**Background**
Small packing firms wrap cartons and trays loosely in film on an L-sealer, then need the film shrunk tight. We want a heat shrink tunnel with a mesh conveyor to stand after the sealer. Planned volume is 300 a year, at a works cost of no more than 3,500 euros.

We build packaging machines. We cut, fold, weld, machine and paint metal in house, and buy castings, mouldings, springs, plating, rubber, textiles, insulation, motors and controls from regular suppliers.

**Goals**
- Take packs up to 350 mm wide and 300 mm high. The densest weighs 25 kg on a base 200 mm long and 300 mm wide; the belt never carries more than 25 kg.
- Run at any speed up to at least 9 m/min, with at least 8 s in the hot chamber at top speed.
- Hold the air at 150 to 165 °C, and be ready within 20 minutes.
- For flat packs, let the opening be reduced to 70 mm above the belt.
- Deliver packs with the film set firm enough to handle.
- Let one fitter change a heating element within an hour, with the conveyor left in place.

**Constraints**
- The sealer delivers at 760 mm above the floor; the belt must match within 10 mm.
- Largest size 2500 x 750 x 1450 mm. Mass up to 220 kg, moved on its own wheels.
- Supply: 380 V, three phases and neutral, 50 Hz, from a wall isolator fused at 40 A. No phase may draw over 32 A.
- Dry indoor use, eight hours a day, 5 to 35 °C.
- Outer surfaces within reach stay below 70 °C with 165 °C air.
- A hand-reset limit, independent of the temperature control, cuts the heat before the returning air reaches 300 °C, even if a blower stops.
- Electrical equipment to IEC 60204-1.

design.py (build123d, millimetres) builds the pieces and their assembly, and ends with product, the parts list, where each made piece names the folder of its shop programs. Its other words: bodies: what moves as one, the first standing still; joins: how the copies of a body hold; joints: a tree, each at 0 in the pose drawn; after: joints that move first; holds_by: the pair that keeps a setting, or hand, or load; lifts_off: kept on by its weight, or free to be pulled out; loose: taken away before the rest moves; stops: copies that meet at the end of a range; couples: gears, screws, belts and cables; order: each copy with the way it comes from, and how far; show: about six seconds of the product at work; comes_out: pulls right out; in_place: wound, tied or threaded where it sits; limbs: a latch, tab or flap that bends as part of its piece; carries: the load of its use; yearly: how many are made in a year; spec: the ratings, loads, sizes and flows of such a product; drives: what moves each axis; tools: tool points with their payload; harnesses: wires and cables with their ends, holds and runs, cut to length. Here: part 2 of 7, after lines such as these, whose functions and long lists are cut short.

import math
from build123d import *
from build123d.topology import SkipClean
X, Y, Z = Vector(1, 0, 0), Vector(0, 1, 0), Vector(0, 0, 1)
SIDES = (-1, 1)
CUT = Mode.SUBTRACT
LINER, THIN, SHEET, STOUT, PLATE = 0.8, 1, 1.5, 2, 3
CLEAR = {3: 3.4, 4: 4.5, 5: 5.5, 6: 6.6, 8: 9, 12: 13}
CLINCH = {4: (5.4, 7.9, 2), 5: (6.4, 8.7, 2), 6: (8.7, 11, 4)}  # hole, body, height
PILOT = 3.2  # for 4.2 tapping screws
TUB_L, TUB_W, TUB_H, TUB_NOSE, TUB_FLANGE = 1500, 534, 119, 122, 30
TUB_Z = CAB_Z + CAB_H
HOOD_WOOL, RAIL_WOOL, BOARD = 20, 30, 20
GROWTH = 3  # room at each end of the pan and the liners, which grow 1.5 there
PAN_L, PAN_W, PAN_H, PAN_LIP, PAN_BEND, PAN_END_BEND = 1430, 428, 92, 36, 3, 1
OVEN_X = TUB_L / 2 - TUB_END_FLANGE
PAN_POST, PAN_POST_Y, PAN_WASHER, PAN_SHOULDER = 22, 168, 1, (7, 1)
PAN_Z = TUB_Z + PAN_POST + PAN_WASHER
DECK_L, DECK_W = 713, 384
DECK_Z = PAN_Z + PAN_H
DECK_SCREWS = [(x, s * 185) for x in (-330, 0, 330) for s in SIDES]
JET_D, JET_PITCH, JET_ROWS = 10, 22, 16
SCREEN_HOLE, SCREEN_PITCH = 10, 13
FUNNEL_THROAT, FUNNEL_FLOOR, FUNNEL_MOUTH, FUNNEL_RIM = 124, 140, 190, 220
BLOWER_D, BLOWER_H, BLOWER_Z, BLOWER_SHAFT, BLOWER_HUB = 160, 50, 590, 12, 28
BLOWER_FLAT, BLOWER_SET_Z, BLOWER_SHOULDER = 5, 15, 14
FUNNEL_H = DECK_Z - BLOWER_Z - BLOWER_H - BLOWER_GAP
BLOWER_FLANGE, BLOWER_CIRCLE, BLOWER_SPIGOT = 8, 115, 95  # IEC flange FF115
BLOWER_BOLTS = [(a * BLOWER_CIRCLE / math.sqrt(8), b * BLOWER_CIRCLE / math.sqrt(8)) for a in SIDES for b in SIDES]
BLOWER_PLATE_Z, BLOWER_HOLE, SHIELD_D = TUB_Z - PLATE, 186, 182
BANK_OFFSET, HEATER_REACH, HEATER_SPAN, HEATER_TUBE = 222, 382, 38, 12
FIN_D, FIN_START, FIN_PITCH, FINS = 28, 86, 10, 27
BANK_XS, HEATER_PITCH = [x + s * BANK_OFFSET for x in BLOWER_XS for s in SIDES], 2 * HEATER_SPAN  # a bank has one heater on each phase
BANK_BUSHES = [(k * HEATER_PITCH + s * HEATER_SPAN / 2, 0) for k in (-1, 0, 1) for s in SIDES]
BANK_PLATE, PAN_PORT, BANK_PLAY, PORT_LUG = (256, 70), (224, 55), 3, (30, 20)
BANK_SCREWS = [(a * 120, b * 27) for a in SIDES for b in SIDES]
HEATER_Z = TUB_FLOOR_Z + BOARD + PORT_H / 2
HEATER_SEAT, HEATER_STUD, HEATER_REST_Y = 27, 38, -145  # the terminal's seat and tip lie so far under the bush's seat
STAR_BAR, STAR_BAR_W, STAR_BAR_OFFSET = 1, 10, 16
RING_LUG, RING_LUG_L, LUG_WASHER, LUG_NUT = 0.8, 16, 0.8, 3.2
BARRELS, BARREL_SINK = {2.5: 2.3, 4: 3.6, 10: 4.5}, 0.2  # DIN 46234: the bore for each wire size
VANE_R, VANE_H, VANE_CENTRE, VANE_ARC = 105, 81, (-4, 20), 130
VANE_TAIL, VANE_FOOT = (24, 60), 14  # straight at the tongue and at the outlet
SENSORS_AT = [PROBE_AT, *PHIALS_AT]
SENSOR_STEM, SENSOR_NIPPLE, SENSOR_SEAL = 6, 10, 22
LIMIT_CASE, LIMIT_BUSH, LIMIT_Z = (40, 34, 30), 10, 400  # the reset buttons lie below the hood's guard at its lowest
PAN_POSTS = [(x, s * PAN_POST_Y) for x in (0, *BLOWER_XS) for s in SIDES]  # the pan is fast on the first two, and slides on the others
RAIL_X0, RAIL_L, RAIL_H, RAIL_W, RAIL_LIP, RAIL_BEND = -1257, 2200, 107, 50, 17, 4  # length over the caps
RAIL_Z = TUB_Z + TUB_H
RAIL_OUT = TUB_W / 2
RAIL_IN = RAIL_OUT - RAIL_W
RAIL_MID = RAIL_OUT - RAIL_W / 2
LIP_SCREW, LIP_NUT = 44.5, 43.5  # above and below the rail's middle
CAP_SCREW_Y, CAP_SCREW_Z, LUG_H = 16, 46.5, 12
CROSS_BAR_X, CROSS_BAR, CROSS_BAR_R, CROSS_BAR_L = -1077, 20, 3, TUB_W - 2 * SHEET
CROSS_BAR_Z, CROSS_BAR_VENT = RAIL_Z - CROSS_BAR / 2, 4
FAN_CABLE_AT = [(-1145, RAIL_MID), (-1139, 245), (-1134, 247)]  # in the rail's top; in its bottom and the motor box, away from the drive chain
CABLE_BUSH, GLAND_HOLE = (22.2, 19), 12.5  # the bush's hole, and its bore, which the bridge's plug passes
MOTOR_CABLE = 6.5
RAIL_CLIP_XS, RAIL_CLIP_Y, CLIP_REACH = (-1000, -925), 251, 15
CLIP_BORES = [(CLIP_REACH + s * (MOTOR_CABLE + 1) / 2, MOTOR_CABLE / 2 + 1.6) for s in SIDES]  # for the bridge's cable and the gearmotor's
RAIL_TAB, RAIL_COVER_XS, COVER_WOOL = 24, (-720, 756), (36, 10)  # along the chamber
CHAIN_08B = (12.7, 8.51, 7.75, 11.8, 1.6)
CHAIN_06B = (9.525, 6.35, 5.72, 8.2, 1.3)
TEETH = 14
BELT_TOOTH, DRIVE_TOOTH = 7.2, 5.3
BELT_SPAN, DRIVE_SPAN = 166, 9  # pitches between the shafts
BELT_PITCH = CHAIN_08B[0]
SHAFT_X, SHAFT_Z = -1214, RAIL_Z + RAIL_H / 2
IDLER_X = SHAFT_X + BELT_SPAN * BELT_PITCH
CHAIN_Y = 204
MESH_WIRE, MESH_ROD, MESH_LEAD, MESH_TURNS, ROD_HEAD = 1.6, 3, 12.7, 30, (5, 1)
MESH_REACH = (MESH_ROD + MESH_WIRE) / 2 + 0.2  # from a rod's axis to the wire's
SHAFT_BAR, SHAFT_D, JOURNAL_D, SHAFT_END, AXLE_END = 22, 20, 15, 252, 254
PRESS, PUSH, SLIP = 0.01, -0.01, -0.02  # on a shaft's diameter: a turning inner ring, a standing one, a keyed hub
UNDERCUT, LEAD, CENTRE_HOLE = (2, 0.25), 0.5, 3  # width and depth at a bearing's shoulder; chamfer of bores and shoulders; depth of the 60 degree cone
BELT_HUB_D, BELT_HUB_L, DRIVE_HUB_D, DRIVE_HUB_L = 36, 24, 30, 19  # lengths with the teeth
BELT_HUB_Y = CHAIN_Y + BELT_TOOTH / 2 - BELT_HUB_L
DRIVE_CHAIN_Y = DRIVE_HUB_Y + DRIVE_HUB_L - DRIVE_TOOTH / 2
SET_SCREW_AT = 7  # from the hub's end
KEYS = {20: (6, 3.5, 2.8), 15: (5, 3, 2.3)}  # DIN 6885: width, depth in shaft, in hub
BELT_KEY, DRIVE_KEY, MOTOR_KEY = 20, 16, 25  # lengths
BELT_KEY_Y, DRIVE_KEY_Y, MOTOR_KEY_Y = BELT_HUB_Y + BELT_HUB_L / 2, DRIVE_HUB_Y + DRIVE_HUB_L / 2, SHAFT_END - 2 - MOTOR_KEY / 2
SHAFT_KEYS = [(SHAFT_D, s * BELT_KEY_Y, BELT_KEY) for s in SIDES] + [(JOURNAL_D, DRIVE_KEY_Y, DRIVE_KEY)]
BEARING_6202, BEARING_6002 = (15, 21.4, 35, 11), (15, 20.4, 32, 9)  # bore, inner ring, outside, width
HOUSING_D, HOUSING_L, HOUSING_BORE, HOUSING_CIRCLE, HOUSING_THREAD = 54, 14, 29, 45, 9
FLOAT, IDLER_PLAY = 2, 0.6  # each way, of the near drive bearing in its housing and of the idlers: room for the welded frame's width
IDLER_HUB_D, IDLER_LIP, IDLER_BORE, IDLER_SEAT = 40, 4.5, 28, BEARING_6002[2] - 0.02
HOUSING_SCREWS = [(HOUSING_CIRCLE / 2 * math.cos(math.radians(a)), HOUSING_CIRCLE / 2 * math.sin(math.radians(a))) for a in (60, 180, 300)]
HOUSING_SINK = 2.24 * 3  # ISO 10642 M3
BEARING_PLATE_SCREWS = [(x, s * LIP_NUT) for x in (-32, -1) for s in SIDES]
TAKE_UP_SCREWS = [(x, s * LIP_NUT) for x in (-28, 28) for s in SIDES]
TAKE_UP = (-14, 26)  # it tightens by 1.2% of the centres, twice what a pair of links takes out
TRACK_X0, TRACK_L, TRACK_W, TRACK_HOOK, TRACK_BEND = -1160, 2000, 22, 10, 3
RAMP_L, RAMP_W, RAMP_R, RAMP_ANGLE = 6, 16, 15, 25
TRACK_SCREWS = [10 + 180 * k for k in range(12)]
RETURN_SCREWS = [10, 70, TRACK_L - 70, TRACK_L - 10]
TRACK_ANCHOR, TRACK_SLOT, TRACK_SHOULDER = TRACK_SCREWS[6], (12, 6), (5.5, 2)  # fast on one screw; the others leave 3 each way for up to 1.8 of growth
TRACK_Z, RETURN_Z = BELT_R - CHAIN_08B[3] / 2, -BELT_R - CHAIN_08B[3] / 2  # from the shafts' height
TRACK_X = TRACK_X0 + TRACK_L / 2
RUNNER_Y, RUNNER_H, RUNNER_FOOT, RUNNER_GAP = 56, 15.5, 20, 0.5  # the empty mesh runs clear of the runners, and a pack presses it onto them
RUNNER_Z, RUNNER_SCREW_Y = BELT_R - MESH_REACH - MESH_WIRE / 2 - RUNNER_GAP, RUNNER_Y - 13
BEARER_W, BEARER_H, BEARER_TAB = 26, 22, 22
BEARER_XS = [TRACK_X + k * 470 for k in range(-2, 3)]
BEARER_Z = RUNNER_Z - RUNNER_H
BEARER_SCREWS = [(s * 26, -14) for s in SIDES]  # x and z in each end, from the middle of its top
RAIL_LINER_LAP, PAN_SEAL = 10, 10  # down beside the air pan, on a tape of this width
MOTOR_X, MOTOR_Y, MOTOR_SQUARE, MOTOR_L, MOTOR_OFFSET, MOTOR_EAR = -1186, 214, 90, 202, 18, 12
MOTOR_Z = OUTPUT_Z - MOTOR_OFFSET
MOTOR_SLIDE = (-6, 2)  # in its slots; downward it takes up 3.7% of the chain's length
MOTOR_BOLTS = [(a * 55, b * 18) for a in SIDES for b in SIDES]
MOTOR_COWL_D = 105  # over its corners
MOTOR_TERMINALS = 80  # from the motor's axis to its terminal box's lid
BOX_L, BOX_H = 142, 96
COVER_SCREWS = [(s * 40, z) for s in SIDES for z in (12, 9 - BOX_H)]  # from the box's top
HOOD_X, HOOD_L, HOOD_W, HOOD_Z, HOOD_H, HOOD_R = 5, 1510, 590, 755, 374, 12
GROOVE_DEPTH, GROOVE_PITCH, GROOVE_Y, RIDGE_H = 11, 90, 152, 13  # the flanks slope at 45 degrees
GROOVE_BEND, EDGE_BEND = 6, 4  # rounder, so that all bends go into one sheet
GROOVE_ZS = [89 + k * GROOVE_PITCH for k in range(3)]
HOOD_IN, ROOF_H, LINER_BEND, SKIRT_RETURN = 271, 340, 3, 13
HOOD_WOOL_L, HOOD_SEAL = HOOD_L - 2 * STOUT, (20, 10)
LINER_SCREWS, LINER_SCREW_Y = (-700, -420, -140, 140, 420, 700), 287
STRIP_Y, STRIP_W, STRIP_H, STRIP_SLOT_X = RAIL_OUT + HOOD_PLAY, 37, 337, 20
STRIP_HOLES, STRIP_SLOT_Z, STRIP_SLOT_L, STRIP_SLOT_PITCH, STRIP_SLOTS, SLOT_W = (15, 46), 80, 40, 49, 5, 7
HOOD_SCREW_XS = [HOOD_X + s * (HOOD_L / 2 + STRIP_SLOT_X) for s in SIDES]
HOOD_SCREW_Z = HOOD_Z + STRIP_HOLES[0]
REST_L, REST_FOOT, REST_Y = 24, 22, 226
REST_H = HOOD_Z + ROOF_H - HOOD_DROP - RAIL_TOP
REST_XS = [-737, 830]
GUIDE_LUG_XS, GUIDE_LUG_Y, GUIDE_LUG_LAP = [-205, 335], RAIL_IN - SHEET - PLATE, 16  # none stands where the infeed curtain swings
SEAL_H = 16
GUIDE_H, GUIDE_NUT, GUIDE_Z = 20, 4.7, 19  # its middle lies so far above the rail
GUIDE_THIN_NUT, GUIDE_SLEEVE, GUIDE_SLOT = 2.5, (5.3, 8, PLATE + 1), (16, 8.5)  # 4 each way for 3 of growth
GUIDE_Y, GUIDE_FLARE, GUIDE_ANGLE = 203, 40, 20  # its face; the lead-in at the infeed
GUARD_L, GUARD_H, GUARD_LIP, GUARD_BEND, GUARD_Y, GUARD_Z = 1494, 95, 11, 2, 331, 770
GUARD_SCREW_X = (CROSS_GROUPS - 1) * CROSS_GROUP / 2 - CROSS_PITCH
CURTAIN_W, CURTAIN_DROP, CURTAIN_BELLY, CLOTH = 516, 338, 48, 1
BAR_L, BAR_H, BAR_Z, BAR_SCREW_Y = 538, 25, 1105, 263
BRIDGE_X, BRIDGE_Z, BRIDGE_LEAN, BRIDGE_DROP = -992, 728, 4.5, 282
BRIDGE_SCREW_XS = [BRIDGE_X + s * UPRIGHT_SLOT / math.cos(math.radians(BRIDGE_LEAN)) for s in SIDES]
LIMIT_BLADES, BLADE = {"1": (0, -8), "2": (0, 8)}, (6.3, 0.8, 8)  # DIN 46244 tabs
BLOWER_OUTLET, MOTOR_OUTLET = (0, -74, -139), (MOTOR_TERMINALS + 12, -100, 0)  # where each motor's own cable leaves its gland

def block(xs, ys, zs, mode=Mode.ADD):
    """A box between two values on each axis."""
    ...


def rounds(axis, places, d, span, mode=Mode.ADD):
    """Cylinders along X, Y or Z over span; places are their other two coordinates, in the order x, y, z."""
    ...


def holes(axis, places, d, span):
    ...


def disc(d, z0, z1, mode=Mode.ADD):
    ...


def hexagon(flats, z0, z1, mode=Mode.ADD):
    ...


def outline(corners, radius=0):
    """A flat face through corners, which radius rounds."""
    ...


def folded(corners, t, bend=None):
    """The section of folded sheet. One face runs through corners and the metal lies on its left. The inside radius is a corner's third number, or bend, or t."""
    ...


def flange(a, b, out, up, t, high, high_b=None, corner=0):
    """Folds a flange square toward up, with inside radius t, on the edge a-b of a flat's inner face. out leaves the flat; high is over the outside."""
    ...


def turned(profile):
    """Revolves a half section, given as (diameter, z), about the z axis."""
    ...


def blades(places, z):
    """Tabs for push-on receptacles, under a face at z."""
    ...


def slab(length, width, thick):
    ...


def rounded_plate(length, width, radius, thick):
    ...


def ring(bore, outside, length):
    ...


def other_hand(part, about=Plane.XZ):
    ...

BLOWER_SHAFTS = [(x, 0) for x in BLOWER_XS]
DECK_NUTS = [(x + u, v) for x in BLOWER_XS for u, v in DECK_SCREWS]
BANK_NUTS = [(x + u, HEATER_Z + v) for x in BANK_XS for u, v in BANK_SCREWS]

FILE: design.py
def make_air_pan():
    """The plenum round blowers and heaters. It grows from its middle, in slots; its end lips cover the pads, and grow under the tub's flanges. Origin: the middle of the underside"""
    t, half, lip, tip = LINER, PAN_W / 2, PAN_W / 2 - PAN_LIP, OVEN_X - 1
    end, relief, inside = PAN_L / 2 - PAN_END_BEND - t, PAN_BEND + 2, half - t - 0.5
    with BuildPart() as pan:
        section = folded([(-lip, PAN_H), (-half, PAN_H), (-half, 0), (half, 0), (half, PAN_H), (lip, PAN_H)], t, PAN_BEND)
        extrude(Plane.YZ * section, end, both=True)
        wall = Plane.XZ * folded([(end, 0), (PAN_L / 2, 0), (PAN_L / 2, PAN_H - t), (tip, PAN_H - t)], t, PAN_END_BEND)
        for s in SIDES:
            extrude(Rot(0, 0, 90 - 90 * s) * wall, half - relief, both=True)
            block((s * (PAN_L / 2 - t), s * PAN_L / 2), (-inside, inside), (relief, PAN_H - relief))  # closes the corners, whose seams are cemented
        with BuildSketch(), Locations(PAN_POSTS[2:]):
            SlotCenterToCenter(4, PAN_SHOULDER[0] + 1)
        extrude(amount=t, mode=CUT)
        with BuildSketch(Plane.XZ.offset(-half)), Locations([(x, HEATER_Z - PAN_Z) for x in BANK_XS]):  # with a bank out, the pan is cleaned through its port
            RectangleRounded(*PAN_PORT, 6)
        extrude(amount=t, mode=CUT)
        holes(Y, [(x, z - PAN_Z) for x, z in BANK_NUTS], CLEAR[4], (half - t, half))
        holes(Z, BLOWER_SHAFTS, BLOWER_D + 8, (0, t))
        holes(Z, SENSORS_AT, 10, (0, t))
        holes(Z, PAN_POSTS[:2], 6, (0, t))
        holes(Z, DECK_NUTS, CLEAR[4], (PAN_H - t, PAN_H))
    return pan.part


def make_pan_seal():
    """Cemented along the pan's side, it shuts the slot between pan and rail liner and lets both grow"""
    return slab(PAN_L - 2 * GROWTH, PAN_SEAL, RAIL_IN - PAN_W / 2)


def make_heater_rest():
    """A bank's free ends ride up its slope as they go in, lie on its edge, and slide as they grow. Origin: under that edge"""
    high = HEATER_Z - HEATER_TUBE / 2 - PAN_Z - LINER
    with BuildPart() as rest:
        extrude(Plane.YZ * folded([(high + VANE_FOOT, THIN), (high - THIN, THIN), (0, high)], THIN), BANK_BUSHES[-1][0] + 8, both=True)
    return rest.part


def make_bank_plate():
    """Carries three heaters by their M14 bushes, and shuts their port in the pan"""
    with BuildPart() as plate:
        add(rounded_plate(*BANK_PLATE, 4, SHEET))
        holes(Z, BANK_BUSHES, 14.5, (0, SHEET))
        holes(Z, BANK_SCREWS, CLEAR[4], (0, SHEET))
    return plate.part


def make_scroll_vane():
    """Two of them wrap a blower's wheel as a twin scroll, and throw its air at the heaters on both sides. Origin: on the blower's axis"""
    centre = Vector(VANE_CENTRE)
    spokes = [Y.rotate(Axis.Z, -VANE_ARC), Y]
    ways = [Z.cross(spoke) * s for spoke, s in zip(spokes, SIDES)]
    tips = [centre + spoke * VANE_R + way * tail for spoke, way, tail in zip(spokes, ways, VANE_TAIL)]
    corner = centre + Y * VANE_R + X * VANE_R * math.tan(math.radians(VANE_ARC / 2))
    with BuildPart() as vane:
        extrude(Pos(0, 0, 2 * THIN) * folded([(tips[1].X, tips[1].Y), (corner.X, corner.Y, VANE_R), (tips[0].X, tips[0].Y)], THIN), VANE_H - 2 * THIN, dir=Z)
        for tip, spoke, way, tail, s in zip(tips, spokes, ways, VANE_TAIL, (1, -1)):  # feet for spot welds, outward at the tongue
            root = tip + spoke * THIN * (s > 0) + Z * 2 * THIN
            flange(root, root - way * (tail - 4), -Z, spoke * s, THIN, VANE_FOOT)
    return vane.part


def make_deck():
    """Air rises through two fields of jets, which lie over the gaps between the heaters' legs, and returns through the screen between them"""
    reach = FUNNEL_MOUTH / 2 - SCREEN_HOLE * 0.7
    screen = [(i * SCREEN_PITCH, j * SCREEN_PITCH) for i in range(-7, 8) for j in range(-7, 8) if math.hypot(i, j) * SCREEN_PITCH < reach]
    with BuildPart() as deck:
        with BuildSketch():
            RectangleRounded(DECK_L, DECK_W, 3)
            with GridLocations(2 * BANK_OFFSET + HEATER_SPAN, 0, 2, 1), GridLocations(HEATER_SPAN, JET_PITCH, len(BANK_BUSHES), JET_ROWS):
                Circle(JET_D / 2, mode=CUT)
            with Locations(screen):
                Rectangle(SCREEN_HOLE, SCREEN_HOLE, mode=CUT)
            with Locations(DECK_SCREWS):
                Circle(CLEAR[5] / 2, mode=CUT)
        extrude(amount=LINER)
    return deck.part


def funnel_section():
    return folded([(FUNNEL_RIM / 2, 0), (FUNNEL_MOUTH / 2, 0, 4), (FUNNEL_FLOOR / 2, THIN - FUNNEL_H, 6), (FUNNEL_THROAT / 2, THIN - FUNNEL_H)], THIN)


def make_return_funnel():
    """Leads from the screen to the blower's eye. Origin: the top of its rim"""
    section = Plane.XZ * funnel_section()
    with BuildPart() as funnel:
        revolve(section, Axis.Z)
    return funnel.part


def make_heater():
    """A straight finned hairpin on M14 x 1.5 bushes. Origin: between the bushes, on their seat"""
    half = HEATER_SPAN / 2
    ends = [(s * half, 0) for s in SIDES]
    with BuildPart() as heater:
        with BuildLine(Plane.XZ):
            for x, _ in ends:
                Line((x, 0), (x, HEATER_REACH - half))
            ThreePointArc((-half, HEATER_REACH - half), (0, HEATER_REACH), (half, HEATER_REACH - half))
        with BuildSketch(), Locations(ends[0]):
            Circle(HEATER_TUBE / 2)
        sweep()
        with Locations([(*end, FIN_START + FIN_PITCH * k) for end in ends for k in range(FINS)]):
            Cylinder(FIN_D / 2, 0.6)
        for d, span in ((20, (0, 8)), (14, (-14, 0)), (10, (-24, -14)), (8, (-HEATER_SEAT, -24)), (4, (-HEATER_STUD, -24))):
            rounds(Z, ends, d, span)
    return heater.part


def make_star_bar():
    """Joins one terminal of a bank's three heaters, and passes clear of the others. Origin: under the middle eye"""
    with BuildPart() as bar:
        with BuildSketch() as comb:
            with Locations((0, STAR_BAR_OFFSET)):
                Rectangle(2 * HEATER_PITCH + STAR_BAR_W, STAR_BAR_W)
            with Locations((0, STAR_BAR_OFFSET / 2)), GridLocations(HEATER_PITCH, 0, 3, 1):
                Rectangle(STAR_BAR_W, STAR_BAR_OFFSET + STAR_BAR_W)
            fillet(comb.vertices(), 3)
            with GridLocations(HEATER_PITCH, 0, 3, 1):
                Circle(2.5, mode=CUT)
        extrude(amount=STAR_BAR)
    return bar.part


def ring_lug(bore, eye, mm2):
    """DIN 46234. Origin: under its eye; the barrel points toward -y"""
    barrel = BARRELS[mm2]
    axis = [(0, -barrel / 2 - BARREL_SINK)]
    with BuildPart() as lug:
        disc(eye, 0, RING_LUG)
        block((-2.5, 2.5), (-RING_LUG_L / 2 - 1, 0), (0, RING_LUG))
        rounds(Y, axis, barrel + 2 * RING_LUG, (-RING_LUG_L, -RING_LUG_L / 2))
        holes(Y, axis, barrel, (-RING_LUG_L, -RING_LUG_L / 2))
        disc(bore, 0, RING_LUG, CUT)
    return lug.part


def make_ring_terminal():
    return ring_lug(4.3, 8, 4)


def make_earth_lug():
    return ring_lug(6.4, 11, 2.5)


def make_supply_earth_lug():
    return ring_lug(6.4, 11, 10)


def make_blower_motor_case():
    """Origin: the middle of the flange's face. A neck keeps the windings off the hot floor"""
    with BuildPart() as case:
        disc(116, -180, -135)
        fillet(case.edges().sort_by(Axis.Z)[0], 10)
        disc(100, -135, -45)
        with Locations((0, 0, -92)), PolarLocations(52, 24):
            Box(10, 2.5, 86)
        disc(60, -45, -BLOWER_FLANGE)
        disc(140, -BLOWER_FLANGE, 0)
        disc(BLOWER_SPIGOT, 0, PLATE)
        block((-32, 32), (-88, -45), (-125, -60))  # terminal box with the capacitor
        rounds(Z, [BLOWER_OUTLET[:2]], 15, (BLOWER_OUTLET[2], -125))
        holes(Z, BLOWER_BOLTS, 10, (-BLOWER_FLANGE, 0))
        disc(BLOWER_SHOULDER + 0.1, -60, PLATE, CUT)
    return case.part


def make_blower_motor_shaft():
    seat = BLOWER_Z - BLOWER_PLATE_Z
    with BuildPart() as shaft:
        disc(BLOWER_SHOULDER, -60, seat)  # the wheel stands on this shoulder
        disc(BLOWER_SHAFT, seat, seat + 27)
        block((BLOWER_FLAT, BLOWER_SHAFT), (-BLOWER_SHAFT, BLOWER_SHAFT), (seat + 5, seat + 27), CUT)
    return shaft.part


def make_blower_wheel():
    """Forward-curved wheel, open upward. Origin: under its back plate"""
    with BuildPart() as wheel:
        disc(BLOWER_D, BLOWER_H - 1, BLOWER_H)
        disc(BLOWER_D - 30, 0, BLOWER_H, CUT)
        disc(BLOWER_D, 0, 1.2)
        with BuildSketch(), PolarLocations(BLOWER_D / 2 - 8, 30):
            Rectangle(16, 0.8, rotation=40)
        extrude(amount=BLOWER_H)
        disc(BLOWER_HUB, 0, 25)
        disc(BLOWER_SHAFT + 0.03, 0, 25, CUT)
        holes(X, [(0, BLOWER_SET_Z)], 6, (0, BLOWER_HUB / 2))
    return wheel.part


def sensor(head):
    """A stem in the hot air on an M8 nipple. Origin: the nipple's shoulder"""
    with BuildPart() as piece:
        disc(SENSOR_STEM, 0, DECK_Z - TUB_Z - 10)
        disc(8, 0, SENSOR_NIPPLE)
        hexagon(13, -8, 0)
        disc(head[0], -8 - head[1], -8)
    return piece.part


def make_thermocouple():
    return sensor((7, 22))


def make_limit_phial():
    return sensor((5, 6))


def make_limit_thermostat():
    """The switch at the end of a phial's capillary; the reset button stands in its bush. Origin: the bush's shoulder"""
    wide, high, deep = LIMIT_CASE
    with BuildPart() as limit:
        block((-wide / 2, wide / 2), (-high / 2, high / 2), (-deep, 0))
        disc(LIMIT_BUSH, 0, 7)
        disc(5, 7, 9)
        blades(LIMIT_BLADES, -deep)
    return limit.part


# ======================================================================== Conveyor frame

LIP_NUTS = [(SHAFT_X + x, z) for x, z in BEARING_PLATE_SCREWS] + [(IDLER_X + x, z) for x, z in TAKE_UP_SCREWS]

LIP_THREADS = [(TRACK_X0 + x, LIP_SCREW) for x in TRACK_SCREWS] + [(TRACK_X0 + x, -LIP_SCREW) for x in RETURN_SCREWS]
COVER_NUTS = [(MOTOR_X + x, z - RAIL_H / 2) for x, z in COVER_SCREWS if z > 0]
RAIL_NUTS = [(x, HOOD_SCREW_Z - SHAFT_Z) for x in HOOD_SCREW_XS] + [(x, BRIDGE_Z - SHAFT_Z) for x in BRIDGE_SCREW_XS]
TAB_EDGES = [-PAN_L / 2, *(x + s * RAIL_TAB / 2 for x, _ in LIP_THREADS if abs(x) < PAN_L / 2 for s in SIDES), PAN_L / 2]


def make_near_rail():
    """A lipped channel, open toward +y. Origin: on the outer face at the shafts' height, at the middle of the tub."""
    half, lip = RAIL_H / 2, RAIL_H / 2 - RAIL_LIP
    with BuildPart() as rail:
        section = folded([(RAIL_W, lip), (RAIL_W, half), (0, half), (0, -half), (RAIL_W, -half), (RAIL_W, -lip)], STOUT, RAIL_BEND)
        extrude(Plane.YZ.offset(RAIL_X0 + SHEET) * section, RAIL_L - 2 * SHEET, dir=X)
        with BuildSketch(Plane.XY.offset(-half)), Locations((0, RAIL_W)):
            RectangleRounded(2 * OVEN_X, 2 * (RAIL_W - TUB_FLANGE), 4)  # along the chamber the lower lip would lead heat round the wool
        extrude(amount=half, mode=CUT)
        with BuildSketch():  # so would the upper one, of which only a tab under each screw touches the hot track
            for left, right in zip(TAB_EDGES[::2], TAB_EDGES[1::2]):
                with Locations(((left + right) / 2, RAIL_W)):
                    RectangleRounded(right - left, 2 * (RAIL_W - TUB_FLANGE), 4)
        extrude(amount=half, mode=CUT)
        holes(Y, LIP_NUTS, CLINCH[4][0], (RAIL_W - STOUT, RAIL_W))
        holes(Y, LIP_THREADS, 4, (RAIL_W - STOUT, RAIL_W))
        holes(Y, RAIL_NUTS, CLINCH[6][0], (0, STOUT))
        holes(Y, [(SHAFT_X, 0)], 10, (0, STOUT))  # reaches the drive shaft's end
    return rail.part


def make_far_rail():
    with BuildPart() as rail:
        add(other_hand(make_near_rail()))
        with BuildSketch(Plane.XY.offset(-RAIL_H / 2)), Locations((SHAFT_X + 18, DRIVE_CHAIN_Y - RAIL_OUT)):
            RectangleRounded(62, 16, 3)  # the drive chain passes into the motor box
        extrude(amount=STOUT, mode=CUT)
        for (x, y), span in zip(FAN_CABLE_AT, ((0, RAIL_H), (-RAIL_H, 0))):
            holes(Z, [(x, y - RAIL_OUT)], CABLE_BUSH[0], span)
        holes(Y, COVER_NUTS, CLINCH[4][0], (-STOUT, 0))
        holes(Z, [(x, RAIL_CLIP_Y - RAIL_OUT) for x in RAIL_CLIP_XS], PILOT, (-RAIL_H, 0))
    return rail.part


def make_rail_cover():
    """Welded on an upper track's hook, and grows with it: over a strip of wool it keeps the chamber's air off the coated rail. Origin: on the rail's inner top edge"""
    wide, high = COVER_WOOL
    outer = RAIL_W - LINER
    with BuildPart() as cap:
        section = folded([(TRACK_BEND, SHEET), (outer - wide, SHEET), (outer - wide, high), (outer, high), (outer, 0)], LINER, THIN)
        extrude(Plane.YZ * section, (RAIL_COVER_XS[1] - RAIL_COVER_XS[0]) / 2, both=True)
    return cap.part


def make_cable_clip():
    """Holds two cables side by side. Origin: its screw's hole, on the face that it lies on"""
    with BuildPart() as clip:
        block((-6, 6), (-6, CLIP_REACH), (0, 1.5))
        rounds(X, CLIP_BORES, MOTOR_CABLE + 2.6, (-6, 6))
        holes(X, CLIP_BORES, MOTOR_CABLE, (-6, 6))
        disc(CLEAR[4], 0, 1.5, CUT)
    return clip.part


def rail_cap(thick):
    with BuildPart() as cap:
        with BuildSketch():
            RectangleRounded(RAIL_W, RAIL_H, RAIL_BEND + STOUT)
            with GridLocations(2 * CAP_SCREW_Y, 2 * CAP_SCREW_Z, 2, 2):
                Circle(CLEAR[3] / 2, mode=CUT)
        extrude(amount=thick)
    return cap.part


def make_exit_cap():
    return rail_cap(SHEET)


def make_infeed_cap():
    """Takes the pull of a take-up bolt"""
    with BuildPart() as cap:
        add(rail_cap(PLATE))
        disc(CLEAR[8], 0, PLATE, CUT)
    return cap.part


def make_cap_lug():
    """Welded under a rail's flange, tapped M3 for the cap. Origin: between the holes"""
    top = RAIL_H / 2 - STOUT - CAP_SCREW_Z
    with BuildPart() as lug:
        block((2 * STOUT - RAIL_W / 2, RAIL_W / 2 - 2 * STOUT), (top - LUG_H, top), (0, PLATE))
        fillet(lug.edges().filter_by(Axis.Z), PLATE)
        holes(Z, [(s * CAP_SCREW_Y, 0) for s in SIDES], 3, (0, PLATE))
    return lug.part


def make_cross_bar():
    """A square tube along y; the hole in its underside vents it when the caps are welded on"""
    with BuildPart() as bar:
        with BuildSketch(Plane.XZ):
            RectangleRounded(CROSS_BAR, CROSS_BAR, CROSS_BAR_R)
            RectangleRounded(CROSS_BAR - 2 * SHEET, CROSS_BAR - 2 * SHEET, CROSS_BAR_R - SHEET, mode=CUT)
        extrude(amount=CROSS_BAR_L / 2, both=True)
        disc(CROSS_BAR_VENT, -CROSS_BAR, 0, CUT)
    return bar.part


def make_cross_bar_cap():
    return rounded_plate(CROSS_BAR, CROSS_BAR, CROSS_BAR_R, SHEET)


def make_motor_box():
    """Origin: the middle of the motor face's top edge. The gearmotor slides in the slots to tension its chain."""
    t, deep = STOUT, RAIL_OUT - MOTOR_Y
    half, low = BOX_L / 2 - 2 * t, 2 * t - BOX_H
    with BuildPart() as box:
        extrude(Plane.YZ * folded([(0, 0), (0, -BOX_H), (deep, -BOX_H), (deep, RAIL_LIP - BOX_H)], t), half, both=True)
        for s in SIDES:
            flange((s * half, t, low), (s * half, t, 0), X * s, Y, t, deep)
        with BuildSketch(Plane.XZ), Locations((0, MOTOR_Z - RAIL_Z + sum(MOTOR_SLIDE) / 2)):
            for places, wide in ((MOTOR_BOLTS, CLEAR[8]), ([(0, MOTOR_OFFSET)], 36)):
                with Locations(places):
                    SlotCenterToCenter(MOTOR_SLIDE[1] - MOTOR_SLIDE[0], wide, rotation=90)
        extrude(amount=-t, mode=CUT)
        block((-28, 28), (deep - 3 * t, deep), (-BOX_H, 0), CUT)  # drains the chain's oil
        holes(Y, [(x, z) for x, z in COVER_SCREWS if z < 0], CLINCH[4][0], (deep - t, deep))
        holes(Z, [(x - MOTOR_X, y - MOTOR_Y) for x, y in FAN_CABLE_AT[2:]], CABLE_BUSH[0], (-BOX_H, t - BOX_H))
    return box.part


def make_chain_cover():
    """Closes the motor box from behind. Origin: level with the box's top"""
    with BuildPart() as cover:
        with BuildSketch(Plane.XZ), Locations((0, 10 - BOX_H / 2)):
            RectangleRounded(BOX_L - 4, BOX_H + 20, 4)
        extrude(amount=-SHEET)
        holes(Y, COVER_SCREWS, CLEAR[4], (0, SHEET))
    return cover.part


def slideway(corners, top):
    """A folded section that the belt slides on, with a ramp at each end. Origin: its middle, at the shafts' height."""
    knee, slope = TRACK_L / 2 + RAMP_L, math.radians(RAMP_ANGLE)
    tip, low = knee + RAMP_L * math.cos(slope), top - RAMP_L * math.sin(slope)
    with BuildPart() as way:
        extrude(Plane.YZ * folded(corners, SHEET, TRACK_BEND), TRACK_L / 2, both=True)
        extrude(Plane.XZ.offset(-TRACK_W) * folded([(tip, low), (knee, top, RAMP_R), (-knee, top, RAMP_R), (-tip, low)], SHEET), RAMP_W, dir=-Y)
    return way.part


def track(corners, top, screws, z):
    """An angle on a rail's lip, for an edge chain. It grows in its slots, under the heads of shoulder screws."""
    with BuildPart() as angle:
        add(slideway(corners, top))
        with BuildSketch(Plane.XZ):
            for x in screws:
                with Locations((x - TRACK_L / 2, z)):
                    if x == TRACK_ANCHOR:
                        Circle(CLEAR[4] / 2)
                    else:
                        SlotOverall(*TRACK_SLOT)
        extrude(amount=-SHEET, mode=CUT)
    return angle.part


def make_upper_track():
    """Its top flange hangs on the rail and takes the belt's load off the screws."""
    return track([(-TRACK_HOOK, RAIL_H / 2), (0, RAIL_H / 2), (0, TRACK_Z - SHEET), (TRACK_W, TRACK_Z - SHEET)], TRACK_Z, TRACK_SCREWS, LIP_SCREW)


def make_return_track():
    return track([(TRACK_W, RETURN_Z), (0, RETURN_Z), (0, 1 - RAIL_H / 2)], RETURN_Z, RETURN_SCREWS, -LIP_SCREW)


def make_rail_liner():
    """Spot welded behind a rail's two tracks: it shuts the wool in and carries the bearers. Origin: at the shafts' height, at the middle of the tub"""
    half, low, end, x1 = RAIL_H / 2 - RAIL_LIP - 1, DECK_Z - RAIL_LINER_LAP - SHAFT_Z, OVEN_X - GROWTH, TRACK_X0 + TRACK_L
    with BuildPart() as liner:
        corners = [(TRACK_X0, half), (TRACK_X0, -half), (-end, -half), (-end, low), (end, low), (end, -half), (x1, -half), (x1, half)]
        extrude(Plane.XZ * outline(corners, 2), THIN / 2, both=True)
        holes(Y, [(x + u, BEARER_Z + z) for x in BEARER_XS for u, z in BEARER_SCREWS], CLINCH[4][0], (-THIN, THIN))
    return liner.part


def make_belt_runner():
    """Two of them carry the mesh between its chains, so that no rod over them spans more than 120. They have yet to reach on over both shafts"""
    with BuildPart() as runner:
        add(slideway([(TRACK_W, RUNNER_Z), (0, RUNNER_Z), (0, BEARER_Z + SHEET), (-RUNNER_FOOT, BEARER_Z + SHEET)], RUNNER_Z))
        holes(Z, [(x - TRACK_X, RUNNER_SCREW_Y - RUNNER_Y) for x in BEARER_XS], CLEAR[5], (BEARER_Z, BEARER_Z + SHEET))
    return runner.part


def make_bearer():
    """A channel from liner to liner, between the belt's two runs. The load lies midway between the two screws of each end. Origin: the middle of its top"""
    t, web, half = SHEET, BEARER_W / 2, RAIL_IN - 2 * SHEET
    with BuildPart() as bearer:
        extrude(Plane.XZ * folded([(web, -BEARER_H), (web, 0), (-web, 0), (-web, -BEARER_H)], t), half - t, both=True)
        for a in SIDES:
            block((a * (web - t), a * web), (-half, half), (-BEARER_H, -4 * t))
            for b in SIDES:
                flange((a * web, b * half, -BEARER_H), (a * web, b * half, -4 * t), Y * b, X * a, t, BEARER_TAB, corner=3)
        holes(Y, BEARER_SCREWS, CLEAR[4], (-RAIL_IN, RAIL_IN))
        holes(Z, [(0, s * RUNNER_SCREW_Y) for s in SIDES], CLINCH[4][0], (-t, 0))
    return bearer.part


def make_hood_rest():
    """Stands on a rail, carries the side guide, which grows in its slot, and stops the hood at its lowest. Its foot points toward +y."""
    with BuildPart() as rest:
        extrude(Plane.YZ * folded([(0, REST_H), (0, 0), (REST_FOOT, 0)], PLATE), REST_L / 2, both=True)
        fillet(rest.edges().filter_by(Axis.Y).group_by(Axis.Z)[-1], 7)
        with BuildSketch(Plane.XZ), Locations((0, GUIDE_Z)):
            SlotOverall(*GUIDE_SLOT)
        extrude(amount=-PLATE, mode=CUT)
    return rest.part


def make_guide_lug():
    """Does a hood rest's work inside the chamber, where it is welded on the upper track. Origin: level with the rail's top"""
    with BuildPart() as lug:
        with BuildSketch(Plane.XZ):
            with Locations((0, (REST_H - GUIDE_LUG_LAP) / 2)):
                RectangleRounded(REST_L, REST_H + GUIDE_LUG_LAP, 4)
            with Locations((0, GUIDE_Z)):
                SlotOverall(*GUIDE_SLOT, mode=CUT)
        extrude(amount=-PLATE)
    return lug.part


def make_sealing_strip():
    """Narrows the gap between a rail and the hood's liner; the hood's frames slide down past its ends"""
    return slab(HOOD_L - 6, SEAL_H, STOUT)


def make_side_guide():
    """The far one; the near one is turned over. It leads packs in, and keeps them off the screw heads and the hood's wall. Origin: on its face"""
    knee, flare = REST_XS[-1] + REST_L, Vector(GUIDE_FLARE, 0).rotate(Axis.Z, GUIDE_ANGLE)
    with BuildPart() as guide:
        extrude(folded([(REST_XS[0] - 9, 0), (knee, 0), (knee + flare.X, flare.Y)], PLATE), GUIDE_H / 2, both=True)
        fillet([edge for edge in guide.edges().filter_by(GeomType.LINE) if abs(edge.length - PLATE) < 1e-3], 4)
    return guide.part


# ======================================================================== Conveyor drive

def bearing_plate_blank():
    """Origin: on the shaft's axis, in the middle plane."""
    with BuildPart() as plate:
        extrude(Plane.XZ * outline([(-38, -52), (5, -52), (31, 0), (5, 52), (-38, 52)], 3), PLATE / 2, both=True)
        holes(Y, [(0, 0)], HOUSING_BORE, (-PLATE, PLATE))
        holes(Y, BEARING_PLATE_SCREWS, CLEAR[4], (-PLATE, PLATE))
    return plate.part


def make_bearing_plate():
    """The housing's screws are countersunk from -y."""
    with BuildPart() as plate:
        add(bearing_plate_blank())
        with Locations(Plane.XZ.offset(PLATE / 2)), Locations(HOUSING_SCREWS):
            CounterSinkHole(CLEAR[3] / 2, HOUSING_SINK / 2, PLATE, 90)
    return plate.part


def bearing_housing(play):
    """Housing seat 6202, in which the bearing has so much play each way; the bearing plate closes it"""
    long = HOUSING_L + 2 * play
    with BuildPart() as housing:
        disc(HOUSING_D, 0, long)
        disc(BEARING_6202[2], 0, BEARING_6202[3] + 2 * play, CUT)
        disc(HOUSING_BORE, 0, long, CUT)
        rims = housing.edges().filter_by(GeomType.CIRCLE).group_by(Axis.Z)
        chamfer(rims[0] + rims[-1], LEAD)
        holes(Z, HOUSING_SCREWS, 2.5, (0, long))
        holes(Z, HOUSING_SCREWS, 3, (0, HOUSING_THREAD))
    return housing.part


def make_bearing_housing():
    return bearing_housing(0)


def make_floating_housing():
    return bearing_housing(FLOAT)


def key_seat(d, z, long):
    """Sinks a DIN 6885 seat into the +x side of a shaft along z."""
    wide, deep, _ = KEYS[d]
    with BuildSketch(Plane.YZ.offset(d / 2 - deep)) as seat, Locations((0, z)):
        SlotOverall(long, wide, rotation=90)
    extrude(seat.sketch, wide, mode=CUT)


def key(d, long):
    """Origin: on the axis of its shaft."""
    wide, deep, _ = KEYS[d]
    with BuildPart() as piece:
        with BuildSketch(Plane.YZ.offset(d / 2 - deep)):
            SlotOverall(long, wide, rotation=90)
        extrude(amount=wide)
    return piece.part


def undercut(d, shoulder):
    """The relief at the foot of a journal of size d that points toward +z."""
    wide, deep = UNDERCUT
    return [(d, shoulder + wide), (JOURNAL_D - 2 * deep, shoulder + wide), (JOURNAL_D - 2 * deep, shoulder)]


def drive_shaft_end(driven):
    """From the tip inward: the driven end's seat for its sprocket, the journal, and the belt sprocket's seat."""
    shoulder = RAIL_IN if driven else RAIL_IN + FLOAT
    stub, journal, seat, neck = JOURNAL_D + SLIP, JOURNAL_D + PRESS, SHAFT_D + SLIP, shoulder + HOUSING_L
    tip = [(stub - 2, SHAFT_END), (stub, SHAFT_END - 1), (stub, neck), (journal, neck - 1)] if driven else [(journal - 2, neck), (journal, neck - 1)]
    return [*tip, *undercut(journal, shoulder), (seat - 2 * LEAD, shoulder), (seat, shoulder - LEAD), (seat, BELT_HUB_Y), (SHAFT_BAR, BELT_HUB_Y)]


def between_ends(upper, lower):
    """The half section of a shaft with these two ends, and a centre hole in each."""
    upper, lower = ([(0, end[0][1] - CENTRE_HOLE), (2 * CENTRE_HOLE * math.tan(math.pi / 6), end[0][1]), *end] for end in (upper, lower))
    return upper + [(d, -z) for d, z in lower[::-1]]


def make_drive_shaft():
    """Along z, driven at +z: shaft seats 6202, keyed shaft 20 twice and keyed shaft 15"""
    with BuildPart() as shaft:
        turned(between_ends(drive_shaft_end(True), drive_shaft_end(False)))
        for seat in SHAFT_KEYS:
            key_seat(*seat)
    return shaft.part


def teeth(chain):
    """The outline of a sprocket with a tooth on +x: roller seats, and flanks struck from the next roller."""
    pitch, roller = chain[:2]
    seat, high = roller / 2 + 0.1, 0.4 * roller
    chord, flank = pitch / 2 / math.tan(math.pi / TEETH), pitch - seat
    root = Vector(chord, pitch / 2) * (1 - seat / math.hypot(chord, pitch / 2))
    rise = [Vector(chord + h, math.sqrt(flank ** 2 - h ** 2) - pitch / 2) for h in (0, high / 2, high)]
    fall = [Vector(p.X, -p.Y) for p in rise]
    tooth = [Edge.make_three_point_arc(*fall), Edge.make_line(fall[2], rise[2]), Edge.make_three_point_arc(*rise[::-1]),
             Edge.make_three_point_arc(rise[0], root, fall[0].rotate(Axis.Z, 360 / TEETH))]
    return Face(Wire([edge.rotate(Axis.Z, 360 * k / TEETH) for k in range(TEETH) for edge in tooth]))


def rim(chain, wide):
    """The edge of a sprocket's turned blank, from z = 0 to wide: the teeth taper toward their tips to enter the chain."""
    pitch = chain[0]
    circle = pitch / math.sin(math.pi / TEETH)
    root, tip, taper = round(circle - 0.25 * pitch), round(circle + 0.55 * pitch), round(0.12 * pitch, 1)
    return [(root, 0), (tip, taper), (tip, wide - taper), (root, wide)]


def sprocket_blank(chain, wide, hub_d, long):
    """From the hub's free end to the far face of the teeth."""
    return [(hub_d - 2 * LEAD, 0), (hub_d, LEAD), (hub_d, long - wide), *((d, long - wide + z) for d, z in rim(chain, wide))]


def keyed_sprocket(chain, wide, bore, hub_d, long):
    """Origin: the hub's free end. Keyway and set screw lie toward +x."""
    key_w, _, key_deep = KEYS[bore]
    with BuildPart() as sprocket:
        turned([*sprocket_blank(chain, wide, hub_d, long), (bore + 2 * LEAD, long), (bore, long - LEAD), (bore, LEAD), (bore + 2 * LEAD, 0)])
        extrude(teeth(chain), long, dir=Z, mode=Mode.INTERSECT)
        block((0, bore / 2 + key_deep), (-key_w / 2, key_w / 2), (0, long), CUT)
        holes(X, [(0, SET_SCREW_AT)], key_w - 1, (0, hub_d))
    return sprocket.part


def make_belt_sprocket():
    return keyed_sprocket(CHAIN_08B, BELT_TOOTH, SHAFT_D, BELT_HUB_D, BELT_HUB_L)


def make_drive_sprocket():
    return keyed_sprocket(CHAIN_06B, DRIVE_TOOTH, JOURNAL_D, DRIVE_HUB_D, DRIVE_HUB_L)


IDLER_HUB = (-BEARING_6002[3] / 2, BEARING_6002[3] / 2 + IDLER_LIP)
IDLER_RIM = [(d, z - BELT_TOOTH / 2) for d, z in [(IDLER_HUB_D, 0), *rim(CHAIN_08B, BELT_TOOTH), (IDLER_HUB_D, BELT_TOOTH)]]
IDLER_INSIDE = [(IDLER_SEAT + 2 * LEAD, IDLER_HUB[0]), (IDLER_SEAT, IDLER_HUB[0] + LEAD), (IDLER_SEAT, -IDLER_HUB[0]), (IDLER_BORE, -IDLER_HUB[0]), (IDLER_BORE, IDLER_HUB[1])]


def make_idler_sprocket():
    """Housing seat 6002, with its shoulder toward +z. Origin: the middle of the teeth"""
    with BuildPart() as sprocket:
        turned([(IDLER_HUB_D, IDLER_HUB[0]), *IDLER_RIM, (IDLER_HUB_D, IDLER_HUB[1]), *IDLER_INSIDE[::-1]])
        extrude(teeth(CHAIN_08B), IDLER_HUB[1], both=True, mode=Mode.INTERSECT)
    return sprocket.part


AXLE_SHOULDER = CHAIN_Y - BEARING_6002[3] / 2


def idler_axle_end():
    journal = JOURNAL_D + PUSH
    return [(journal - 2, AXLE_END), (journal, AXLE_END - 1), *undercut(journal, AXLE_SHOULDER), (SHAFT_D - 2 * LEAD, AXLE_SHOULDER), (SHAFT_D, AXLE_SHOULDER - LEAD)]


def make_idler_axle():
    """Along z. Its ends slide in the take-up plates, and are tapped M8 across for the bolts"""
    with BuildPart() as axle:
        turned(between_ends(idler_axle_end(), idler_axle_end()))
        holes(X, [(0, s * RAIL_MID) for s in SIDES], 8, (-SHAFT_D, SHAFT_D))
    return axle.part


IDLER_SPACER = (JOURNAL_D + 0.25, SHAFT_D, RAIL_IN - PLATE - CHAIN_Y - BEARING_6002[3] / 2 - IDLER_PLAY)


def make_idler_spacer():
    return ring(*IDLER_SPACER)


def make_take_up_plate():
    """Origin: on the idler axle"""
    with BuildPart() as plate:
        with BuildSketch(Plane.XZ):
            with Locations((5, 0)):
                RectangleRounded(82, 104, 3)
            with Locations((sum(TAKE_UP) / 2, 0)):
                SlotOverall(JOURNAL_D + TAKE_UP[1] - TAKE_UP[0], JOURNAL_D + 0.2, mode=CUT)
            with Locations(TAKE_UP_SCREWS):
                Circle(CLEAR[4] / 2, mode=CUT)
        extrude(amount=PLATE / 2, both=True)
    return plate.part


def chain_pins(chain, span):
    """The pins of a closed chain round two sprockets, the first at the origin and the second span pitches along x."""
    pitch = chain[0]
    radius = pitch / 2 / math.sin(math.pi / TEETH)
    half = [Vector(k * pitch, radius) for k in range(span)]
    half += [Vector(span * pitch, 0) + Vector(0, radius).rotate(Axis.Z, -360 * k / TEETH) for k in range(TEETH // 2)]
    return half + [Vector(span * pitch, 0) - pin for pin in half]


def roller_chain(chain, span, rod=0):
    """A belt's cross rods, of size rod, come in from -z, run right through the hollow pins and are headed on the links at +z."""
    pitch, roller, inside, high, plate = chain
    pins = chain_pins(chain, span)
    links = [Location((a + b) / 2, math.degrees(math.atan2((b - a).Y, (b - a).X))) for a, b in zip(pins[::2], pins[1::2])]
    eighths = [X.rotate(Axis.Z, 22.5 + 45 * k) for k in range(8)]
    with BuildPart() as bands:
        with BuildSketch([Plane.XY.offset(z) for z in (inside / 2, -inside / 2 - plate)]), Locations((span * pitch / 2, 0)):
            SlotCenterToCenter(span * pitch, 2 * pins[0].Y + high)
            SlotCenterToCenter(span * pitch, 2 * pins[0].Y - high, mode=CUT)
        extrude(amount=plate)
    with BuildPart() as bush:
        extrude(outline([way * roller / 2 for way in eighths]), inside / 2, both=True)
    outer = []
    for s in SIDES:
        with BuildPart() as link:
            extrude(outline([way * high / 2 + X * math.copysign(pitch / 2, way.X) for way in eighths]), plate / 2, both=True)
            if rod and s < 0:
                with GridLocations(pitch, 0, 2, 1):
                    Box(rod, rod, plate, mode=CUT)
            elif rod:
                with BuildSketch(Plane.XY.offset(plate / 2)), GridLocations(pitch, 0, 2, 1):
                    RegularPolygon(ROD_HEAD[0] / 2, 6)
                extrude(amount=ROD_HEAD[1])
        outer += [place * Pos(0, 0, s * (inside + 3 * plate) / 2) * link.solid() for place in links]
    return Part([*bands.solids(), *(Pos(pin) * bush.solid() for pin in pins), *outer])


def make_edge_chain():
    return roller_chain(CHAIN_08B, BELT_SPAN, MESH_ROD)


def make_drive_chain():
    return roller_chain(CHAIN_06B, DRIVE_SPAN)


def mesh_spiral(hand):
    """One row of the belt: a cross rod on the y axis, and the flat spiral that links it to the next rod."""
    bight, high = (MESH_ROD + MESH_WIRE) / 2, MESH_REACH * hand
    turn = [(-bight, 0, high), (BELT_PITCH + bight, 0.5, high), (BELT_PITCH + bight, 0.5, -high), (-bight, 1, -high)]
    path = [Vector(x, (k + part - MESH_TURNS / 2) * MESH_LEAD, z) for k in range(MESH_TURNS) for x, part, z in turn]
    rod_half = CHAIN_Y - CHAIN_08B[2] / 2 - CHAIN_08B[4]
    with BuildPart() as spiral:
        with BuildLine():
            Polyline(path)
        with BuildSketch(Plane(path[0], x_dir=Z, z_dir=path[1] - path[0])):
            RegularPolygon(MESH_WIRE / 2, 3)
        sweep(transition=Transition.RIGHT)
    with BuildPart() as rod:
        rounds(Y, [(0, 0)], MESH_ROD, (-rod_half, rod_half))
    return Part([spiral.solid(), rod.solid()])


def make_right_spiral():
    return mesh_spiral(1)


def make_left_spiral():
    return mesh_spiral(-1)

def make_gearmotor_case():
    """Origin: the middle of the gearhead's face; the motor lies toward -y."""
    head, flange_end, cowl = 56, 64, 150
    with BuildPart() as case:
        with BuildSketch(Plane.XZ.offset(cowl)) as section:
            Rectangle(MOTOR_SQUARE, MOTOR_SQUARE)
            Circle(MOTOR_COWL_D / 2, mode=Mode.INTERSECT)
            fillet(section.vertices(), 10)
        extrude(amount=MOTOR_L - cowl)
        fillet(case.faces().sort_by(Axis.Y)[0].edges(), 6)
        rounds(X, [(-cowl - 12, 0)], 5.5, (-MOTOR_SQUARE / 2 - 1.5, MOTOR_SQUARE / 2 + 1.5))  # the cowl's screws
        with BuildSketch(Plane.XZ.offset(MOTOR_L)):  # grille of the cooling fan
            for radius in (29, 21, 13):
                Circle(radius)
                Circle(radius - 4, mode=CUT)
            for angle in (0, 90):
                Rectangle(MOTOR_SQUARE, 4, rotation=angle, mode=CUT)
        extrude(amount=-4, mode=CUT)
        with BuildSketch(Plane.XZ.offset(flange_end)):  # ribbed stator housing
            RectangleRounded(MOTOR_SQUARE - 2, MOTOR_SQUARE - 2, 26)
            with PolarLocations(MOTOR_SQUARE / 2, 4), GridLocations(0, 36, 1, 2), GridLocations(0, 5, 1, 4):
                Rectangle(9, 2.5, mode=CUT)
        extrude(amount=cowl - flange_end)
        with BuildSketch(Plane.XZ):
            RectangleRounded(MOTOR_SQUARE, MOTOR_SQUARE, 7)
        extrude(amount=head)
        with BuildSketch(Plane.XZ.offset(head)):
            RectangleRounded(MOTOR_SQUARE - 1, MOTOR_SQUARE - 1, 7)
        extrude(amount=flange_end - head)
        with BuildSketch(Plane.XZ.offset(flange_end)), GridLocations(76, 76, 2, 2):  # the gearhead's socket screws
            Circle(4.5)
            RegularPolygon(2.5, 6, mode=CUT)
        extrude(amount=5)
        with BuildSketch(Plane.XZ) as ears:  # they blend into the gearhead
            RectangleRounded(130, 62, 7)
            RectangleRounded(MOTOR_SQUARE, MOTOR_SQUARE, 7)
            fillet(ears.vertices().sort_by_distance((0, 0))[:4], 6)
        extrude(amount=MOTOR_EAR)
        block((0, MOTOR_TERMINALS), (-cowl + 2, -flange_end - 16), (-34, 22))  # terminal box
        rounds(X, [MOTOR_OUTLET[1:]], 15, (MOTOR_TERMINALS, MOTOR_OUTLET[0]))
        holes(Y, MOTOR_BOLTS, 8.5, (-MOTOR_EAR, 0))
        rounds(Y, [(0, MOTOR_OFFSET)], 34, (0, 7))
        holes(Y, [(0, MOTOR_OFFSET)], JOURNAL_D + 0.1, (-30, 7))
    return case.part


def make_gearmotor_shaft():
    """Keyed shaft 15, along z from the gearhead's face."""
    with BuildPart() as shaft:
        disc(JOURNAL_D, -30, SHAFT_END - MOTOR_Y)
        key_seat(JOURNAL_D, MOTOR_KEY_Y - MOTOR_Y, MOTOR_KEY)
    return shaft.part


# ======================================================================== Hood

WALL_Y = -HOOD_W / 2


def make_hood_cladding():
    """The half toward -y, folded with its grooves from one sheet. The two are spot welded flange to flange along the ridge.

    Origin: the middle of the hood's lower plane.
    """
    roof = [(0, HOOD_H - RIDGE_H), (0, HOOD_H, EDGE_BEND), (GROOVE_DEPTH - GROOVE_Y, HOOD_H), (-GROOVE_Y, HOOD_H - GROOVE_DEPTH), (-GROOVE_Y - GROOVE_DEPTH, HOOD_H)]
    wall = [corner for z in GROOVE_ZS[::-1] for corner in ((WALL_Y, z + GROOVE_DEPTH), (WALL_Y + GROOVE_DEPTH, z), (WALL_Y, z - GROOVE_DEPTH))]
    with BuildPart() as cladding:
        section = folded([*roof, (WALL_Y, HOOD_H, HOOD_R - THIN), *wall, (WALL_Y, 0, EDGE_BEND), (WALL_Y + SKIRT_RETURN, 0)], THIN, GROOVE_BEND)
        extrude(Plane.YZ * section, HOOD_L / 2 - STOUT, both=True)
        holes(Y, [(s * GUARD_SCREW_X, GUARD_Z - HOOD_Z) for s in SIDES], CLINCH[5][0], (WALL_Y, WALL_Y + THIN))
        holes(Z, [(x, -LINER_SCREW_Y) for x in LINER_SCREWS], PILOT, (0, THIN))
    return cladding.part


def make_hood_frame():
    """Closes the double wall; its inner edges are folded out as the height strips, whose top slots take a sling's hooks. Origin: the outer face, which looks toward -x."""
    t, inner = STOUT, STRIP_Y + 2 * STOUT
    with BuildPart() as frame:
        block((0, t), (-HOOD_W / 2, HOOD_W / 2), (0, HOOD_H))
        fillet(frame.edges().filter_by(Axis.X).group_by(Axis.Z)[-1], HOOD_R)
        block((0, t), (-inner, inner), (0, STRIP_H + t), CUT)
        block((0, t), (-CURTAIN_W / 2, CURTAIN_W / 2), (0, ROOF_H), CUT)
        for s in SIDES:
            flange((0, s * inner, 0), (0, s * inner, STRIP_H), Y * -s, -X, t, STRIP_W + t, corner=14)
        with BuildSketch(Plane.XZ):
            with Locations([(-STRIP_SLOT_X, STRIP_SLOT_Z + k * STRIP_SLOT_PITCH) for k in range(STRIP_SLOTS)]):
                SlotOverall(STRIP_SLOT_L, SLOT_W, rotation=90)
            with Locations([(-STRIP_SLOT_X, z) for z in STRIP_HOLES]):
                Circle(SLOT_W / 2)
        extrude(amount=HOOD_W / 2, both=True, mode=CUT)
        holes(X, [(s * BAR_SCREW_Y, BAR_Z - HOOD_Z) for s in SIDES], CLINCH[4][0], (0, t))
    return frame.part


def make_hood_liner():
    """Goes in from below; its feet are screwed under the cladding's returns, and grow in their slots"""
    half = [(HOOD_W / 2 - 2, -LINER), (HOOD_IN, -LINER), (HOOD_IN, ROOF_H)]
    with BuildPart() as liner:
        extrude(Plane.YZ * folded([(-y, z) for y, z in half] + half[::-1], LINER, LINER_BEND), HOOD_L / 2 - STOUT - GROWTH, both=True)
        with BuildSketch(), Locations([(x, s * LINER_SCREW_Y) for x in LINER_SCREWS for s in SIDES]):
            SlotOverall(10, 5)
        extrude(amount=-LINER, mode=CUT)
    return liner.part


def make_hood_seal():
    """Cemented to a frame, it laps the liner's end, which slides in it, and shuts the double wall off from the chamber. Origin: the frame's"""
    half = [(HOOD_IN + LINER, LINER_BEND), (HOOD_IN + LINER, ROOF_H + LINER)]
    with BuildPart() as seal:
        extrude(Plane.YZ.offset(STOUT) * folded([(-y, z) for y, z in half] + half[::-1], HOOD_SEAL[1], LINER_BEND + LINER), HOOD_SEAL[0], dir=X)
        curtain_nut_dents(STOUT)
    return seal.part


def curtain_nut_dents(x):
    holes(X, [(s * BAR_SCREW_Y, BAR_Z - HOOD_Z) for s in SIDES], CLINCH[4][1] + 1, (x - 3, x + 3))


def seal_dents():
    """Where the seals and the curtains' nuts press into the ends of the hood's wool."""
    lap, thick = HOOD_SEAL
    outer = HOOD_IN + LINER + thick
    for s in SIDES:
        block((s * (HOOD_WOOL_L / 2 - lap), s * HOOD_WOOL_L / 2), (-outer, outer), (0, ROOF_H + LINER + thick), CUT)
        curtain_nut_dents(s * HOOD_WOOL_L / 2)


def make_roof_insulation():
    """Like the walls' wool, it is pressed in between the two frames. Origin: the middle of the hood's lower plane."""
    with BuildPart() as pad:
        add(Pos(0, 0, ROOF_H + LINER) * slab(HOOD_WOOL_L, HOOD_W - 2 * THIN, HOOD_WOOL))
        seal_dents()
    return pad.part


def make_wall_insulation():
    """Lines the cladding's wall toward -y, and leaves the liner free to slide; the grooves and the screws at its foot press into it. Origin: the middle of the hood's lower plane."""
    inner, outer, pinched = WALL_Y + THIN + HOOD_WOOL, WALL_Y + THIN, WALL_Y + GROOVE_DEPTH + THIN
    dents = [corner for z in GROOVE_ZS for corner in ((outer, z - GROOVE_DEPTH - 2), (pinched, z - 2), (pinched, z + 2), (outer, z + GROOVE_DEPTH + 2))]
    with BuildPart() as pad:
        section = outline([(inner, ROOF_H), (inner, LINER_BEND + 1), (pinched, LINER_BEND + 1), (outer, 28), *dents, (outer, ROOF_H)])
        extrude(Plane.YZ * section, HOOD_WOOL_L / 2, both=True)
        seal_dents()
    return pad.part
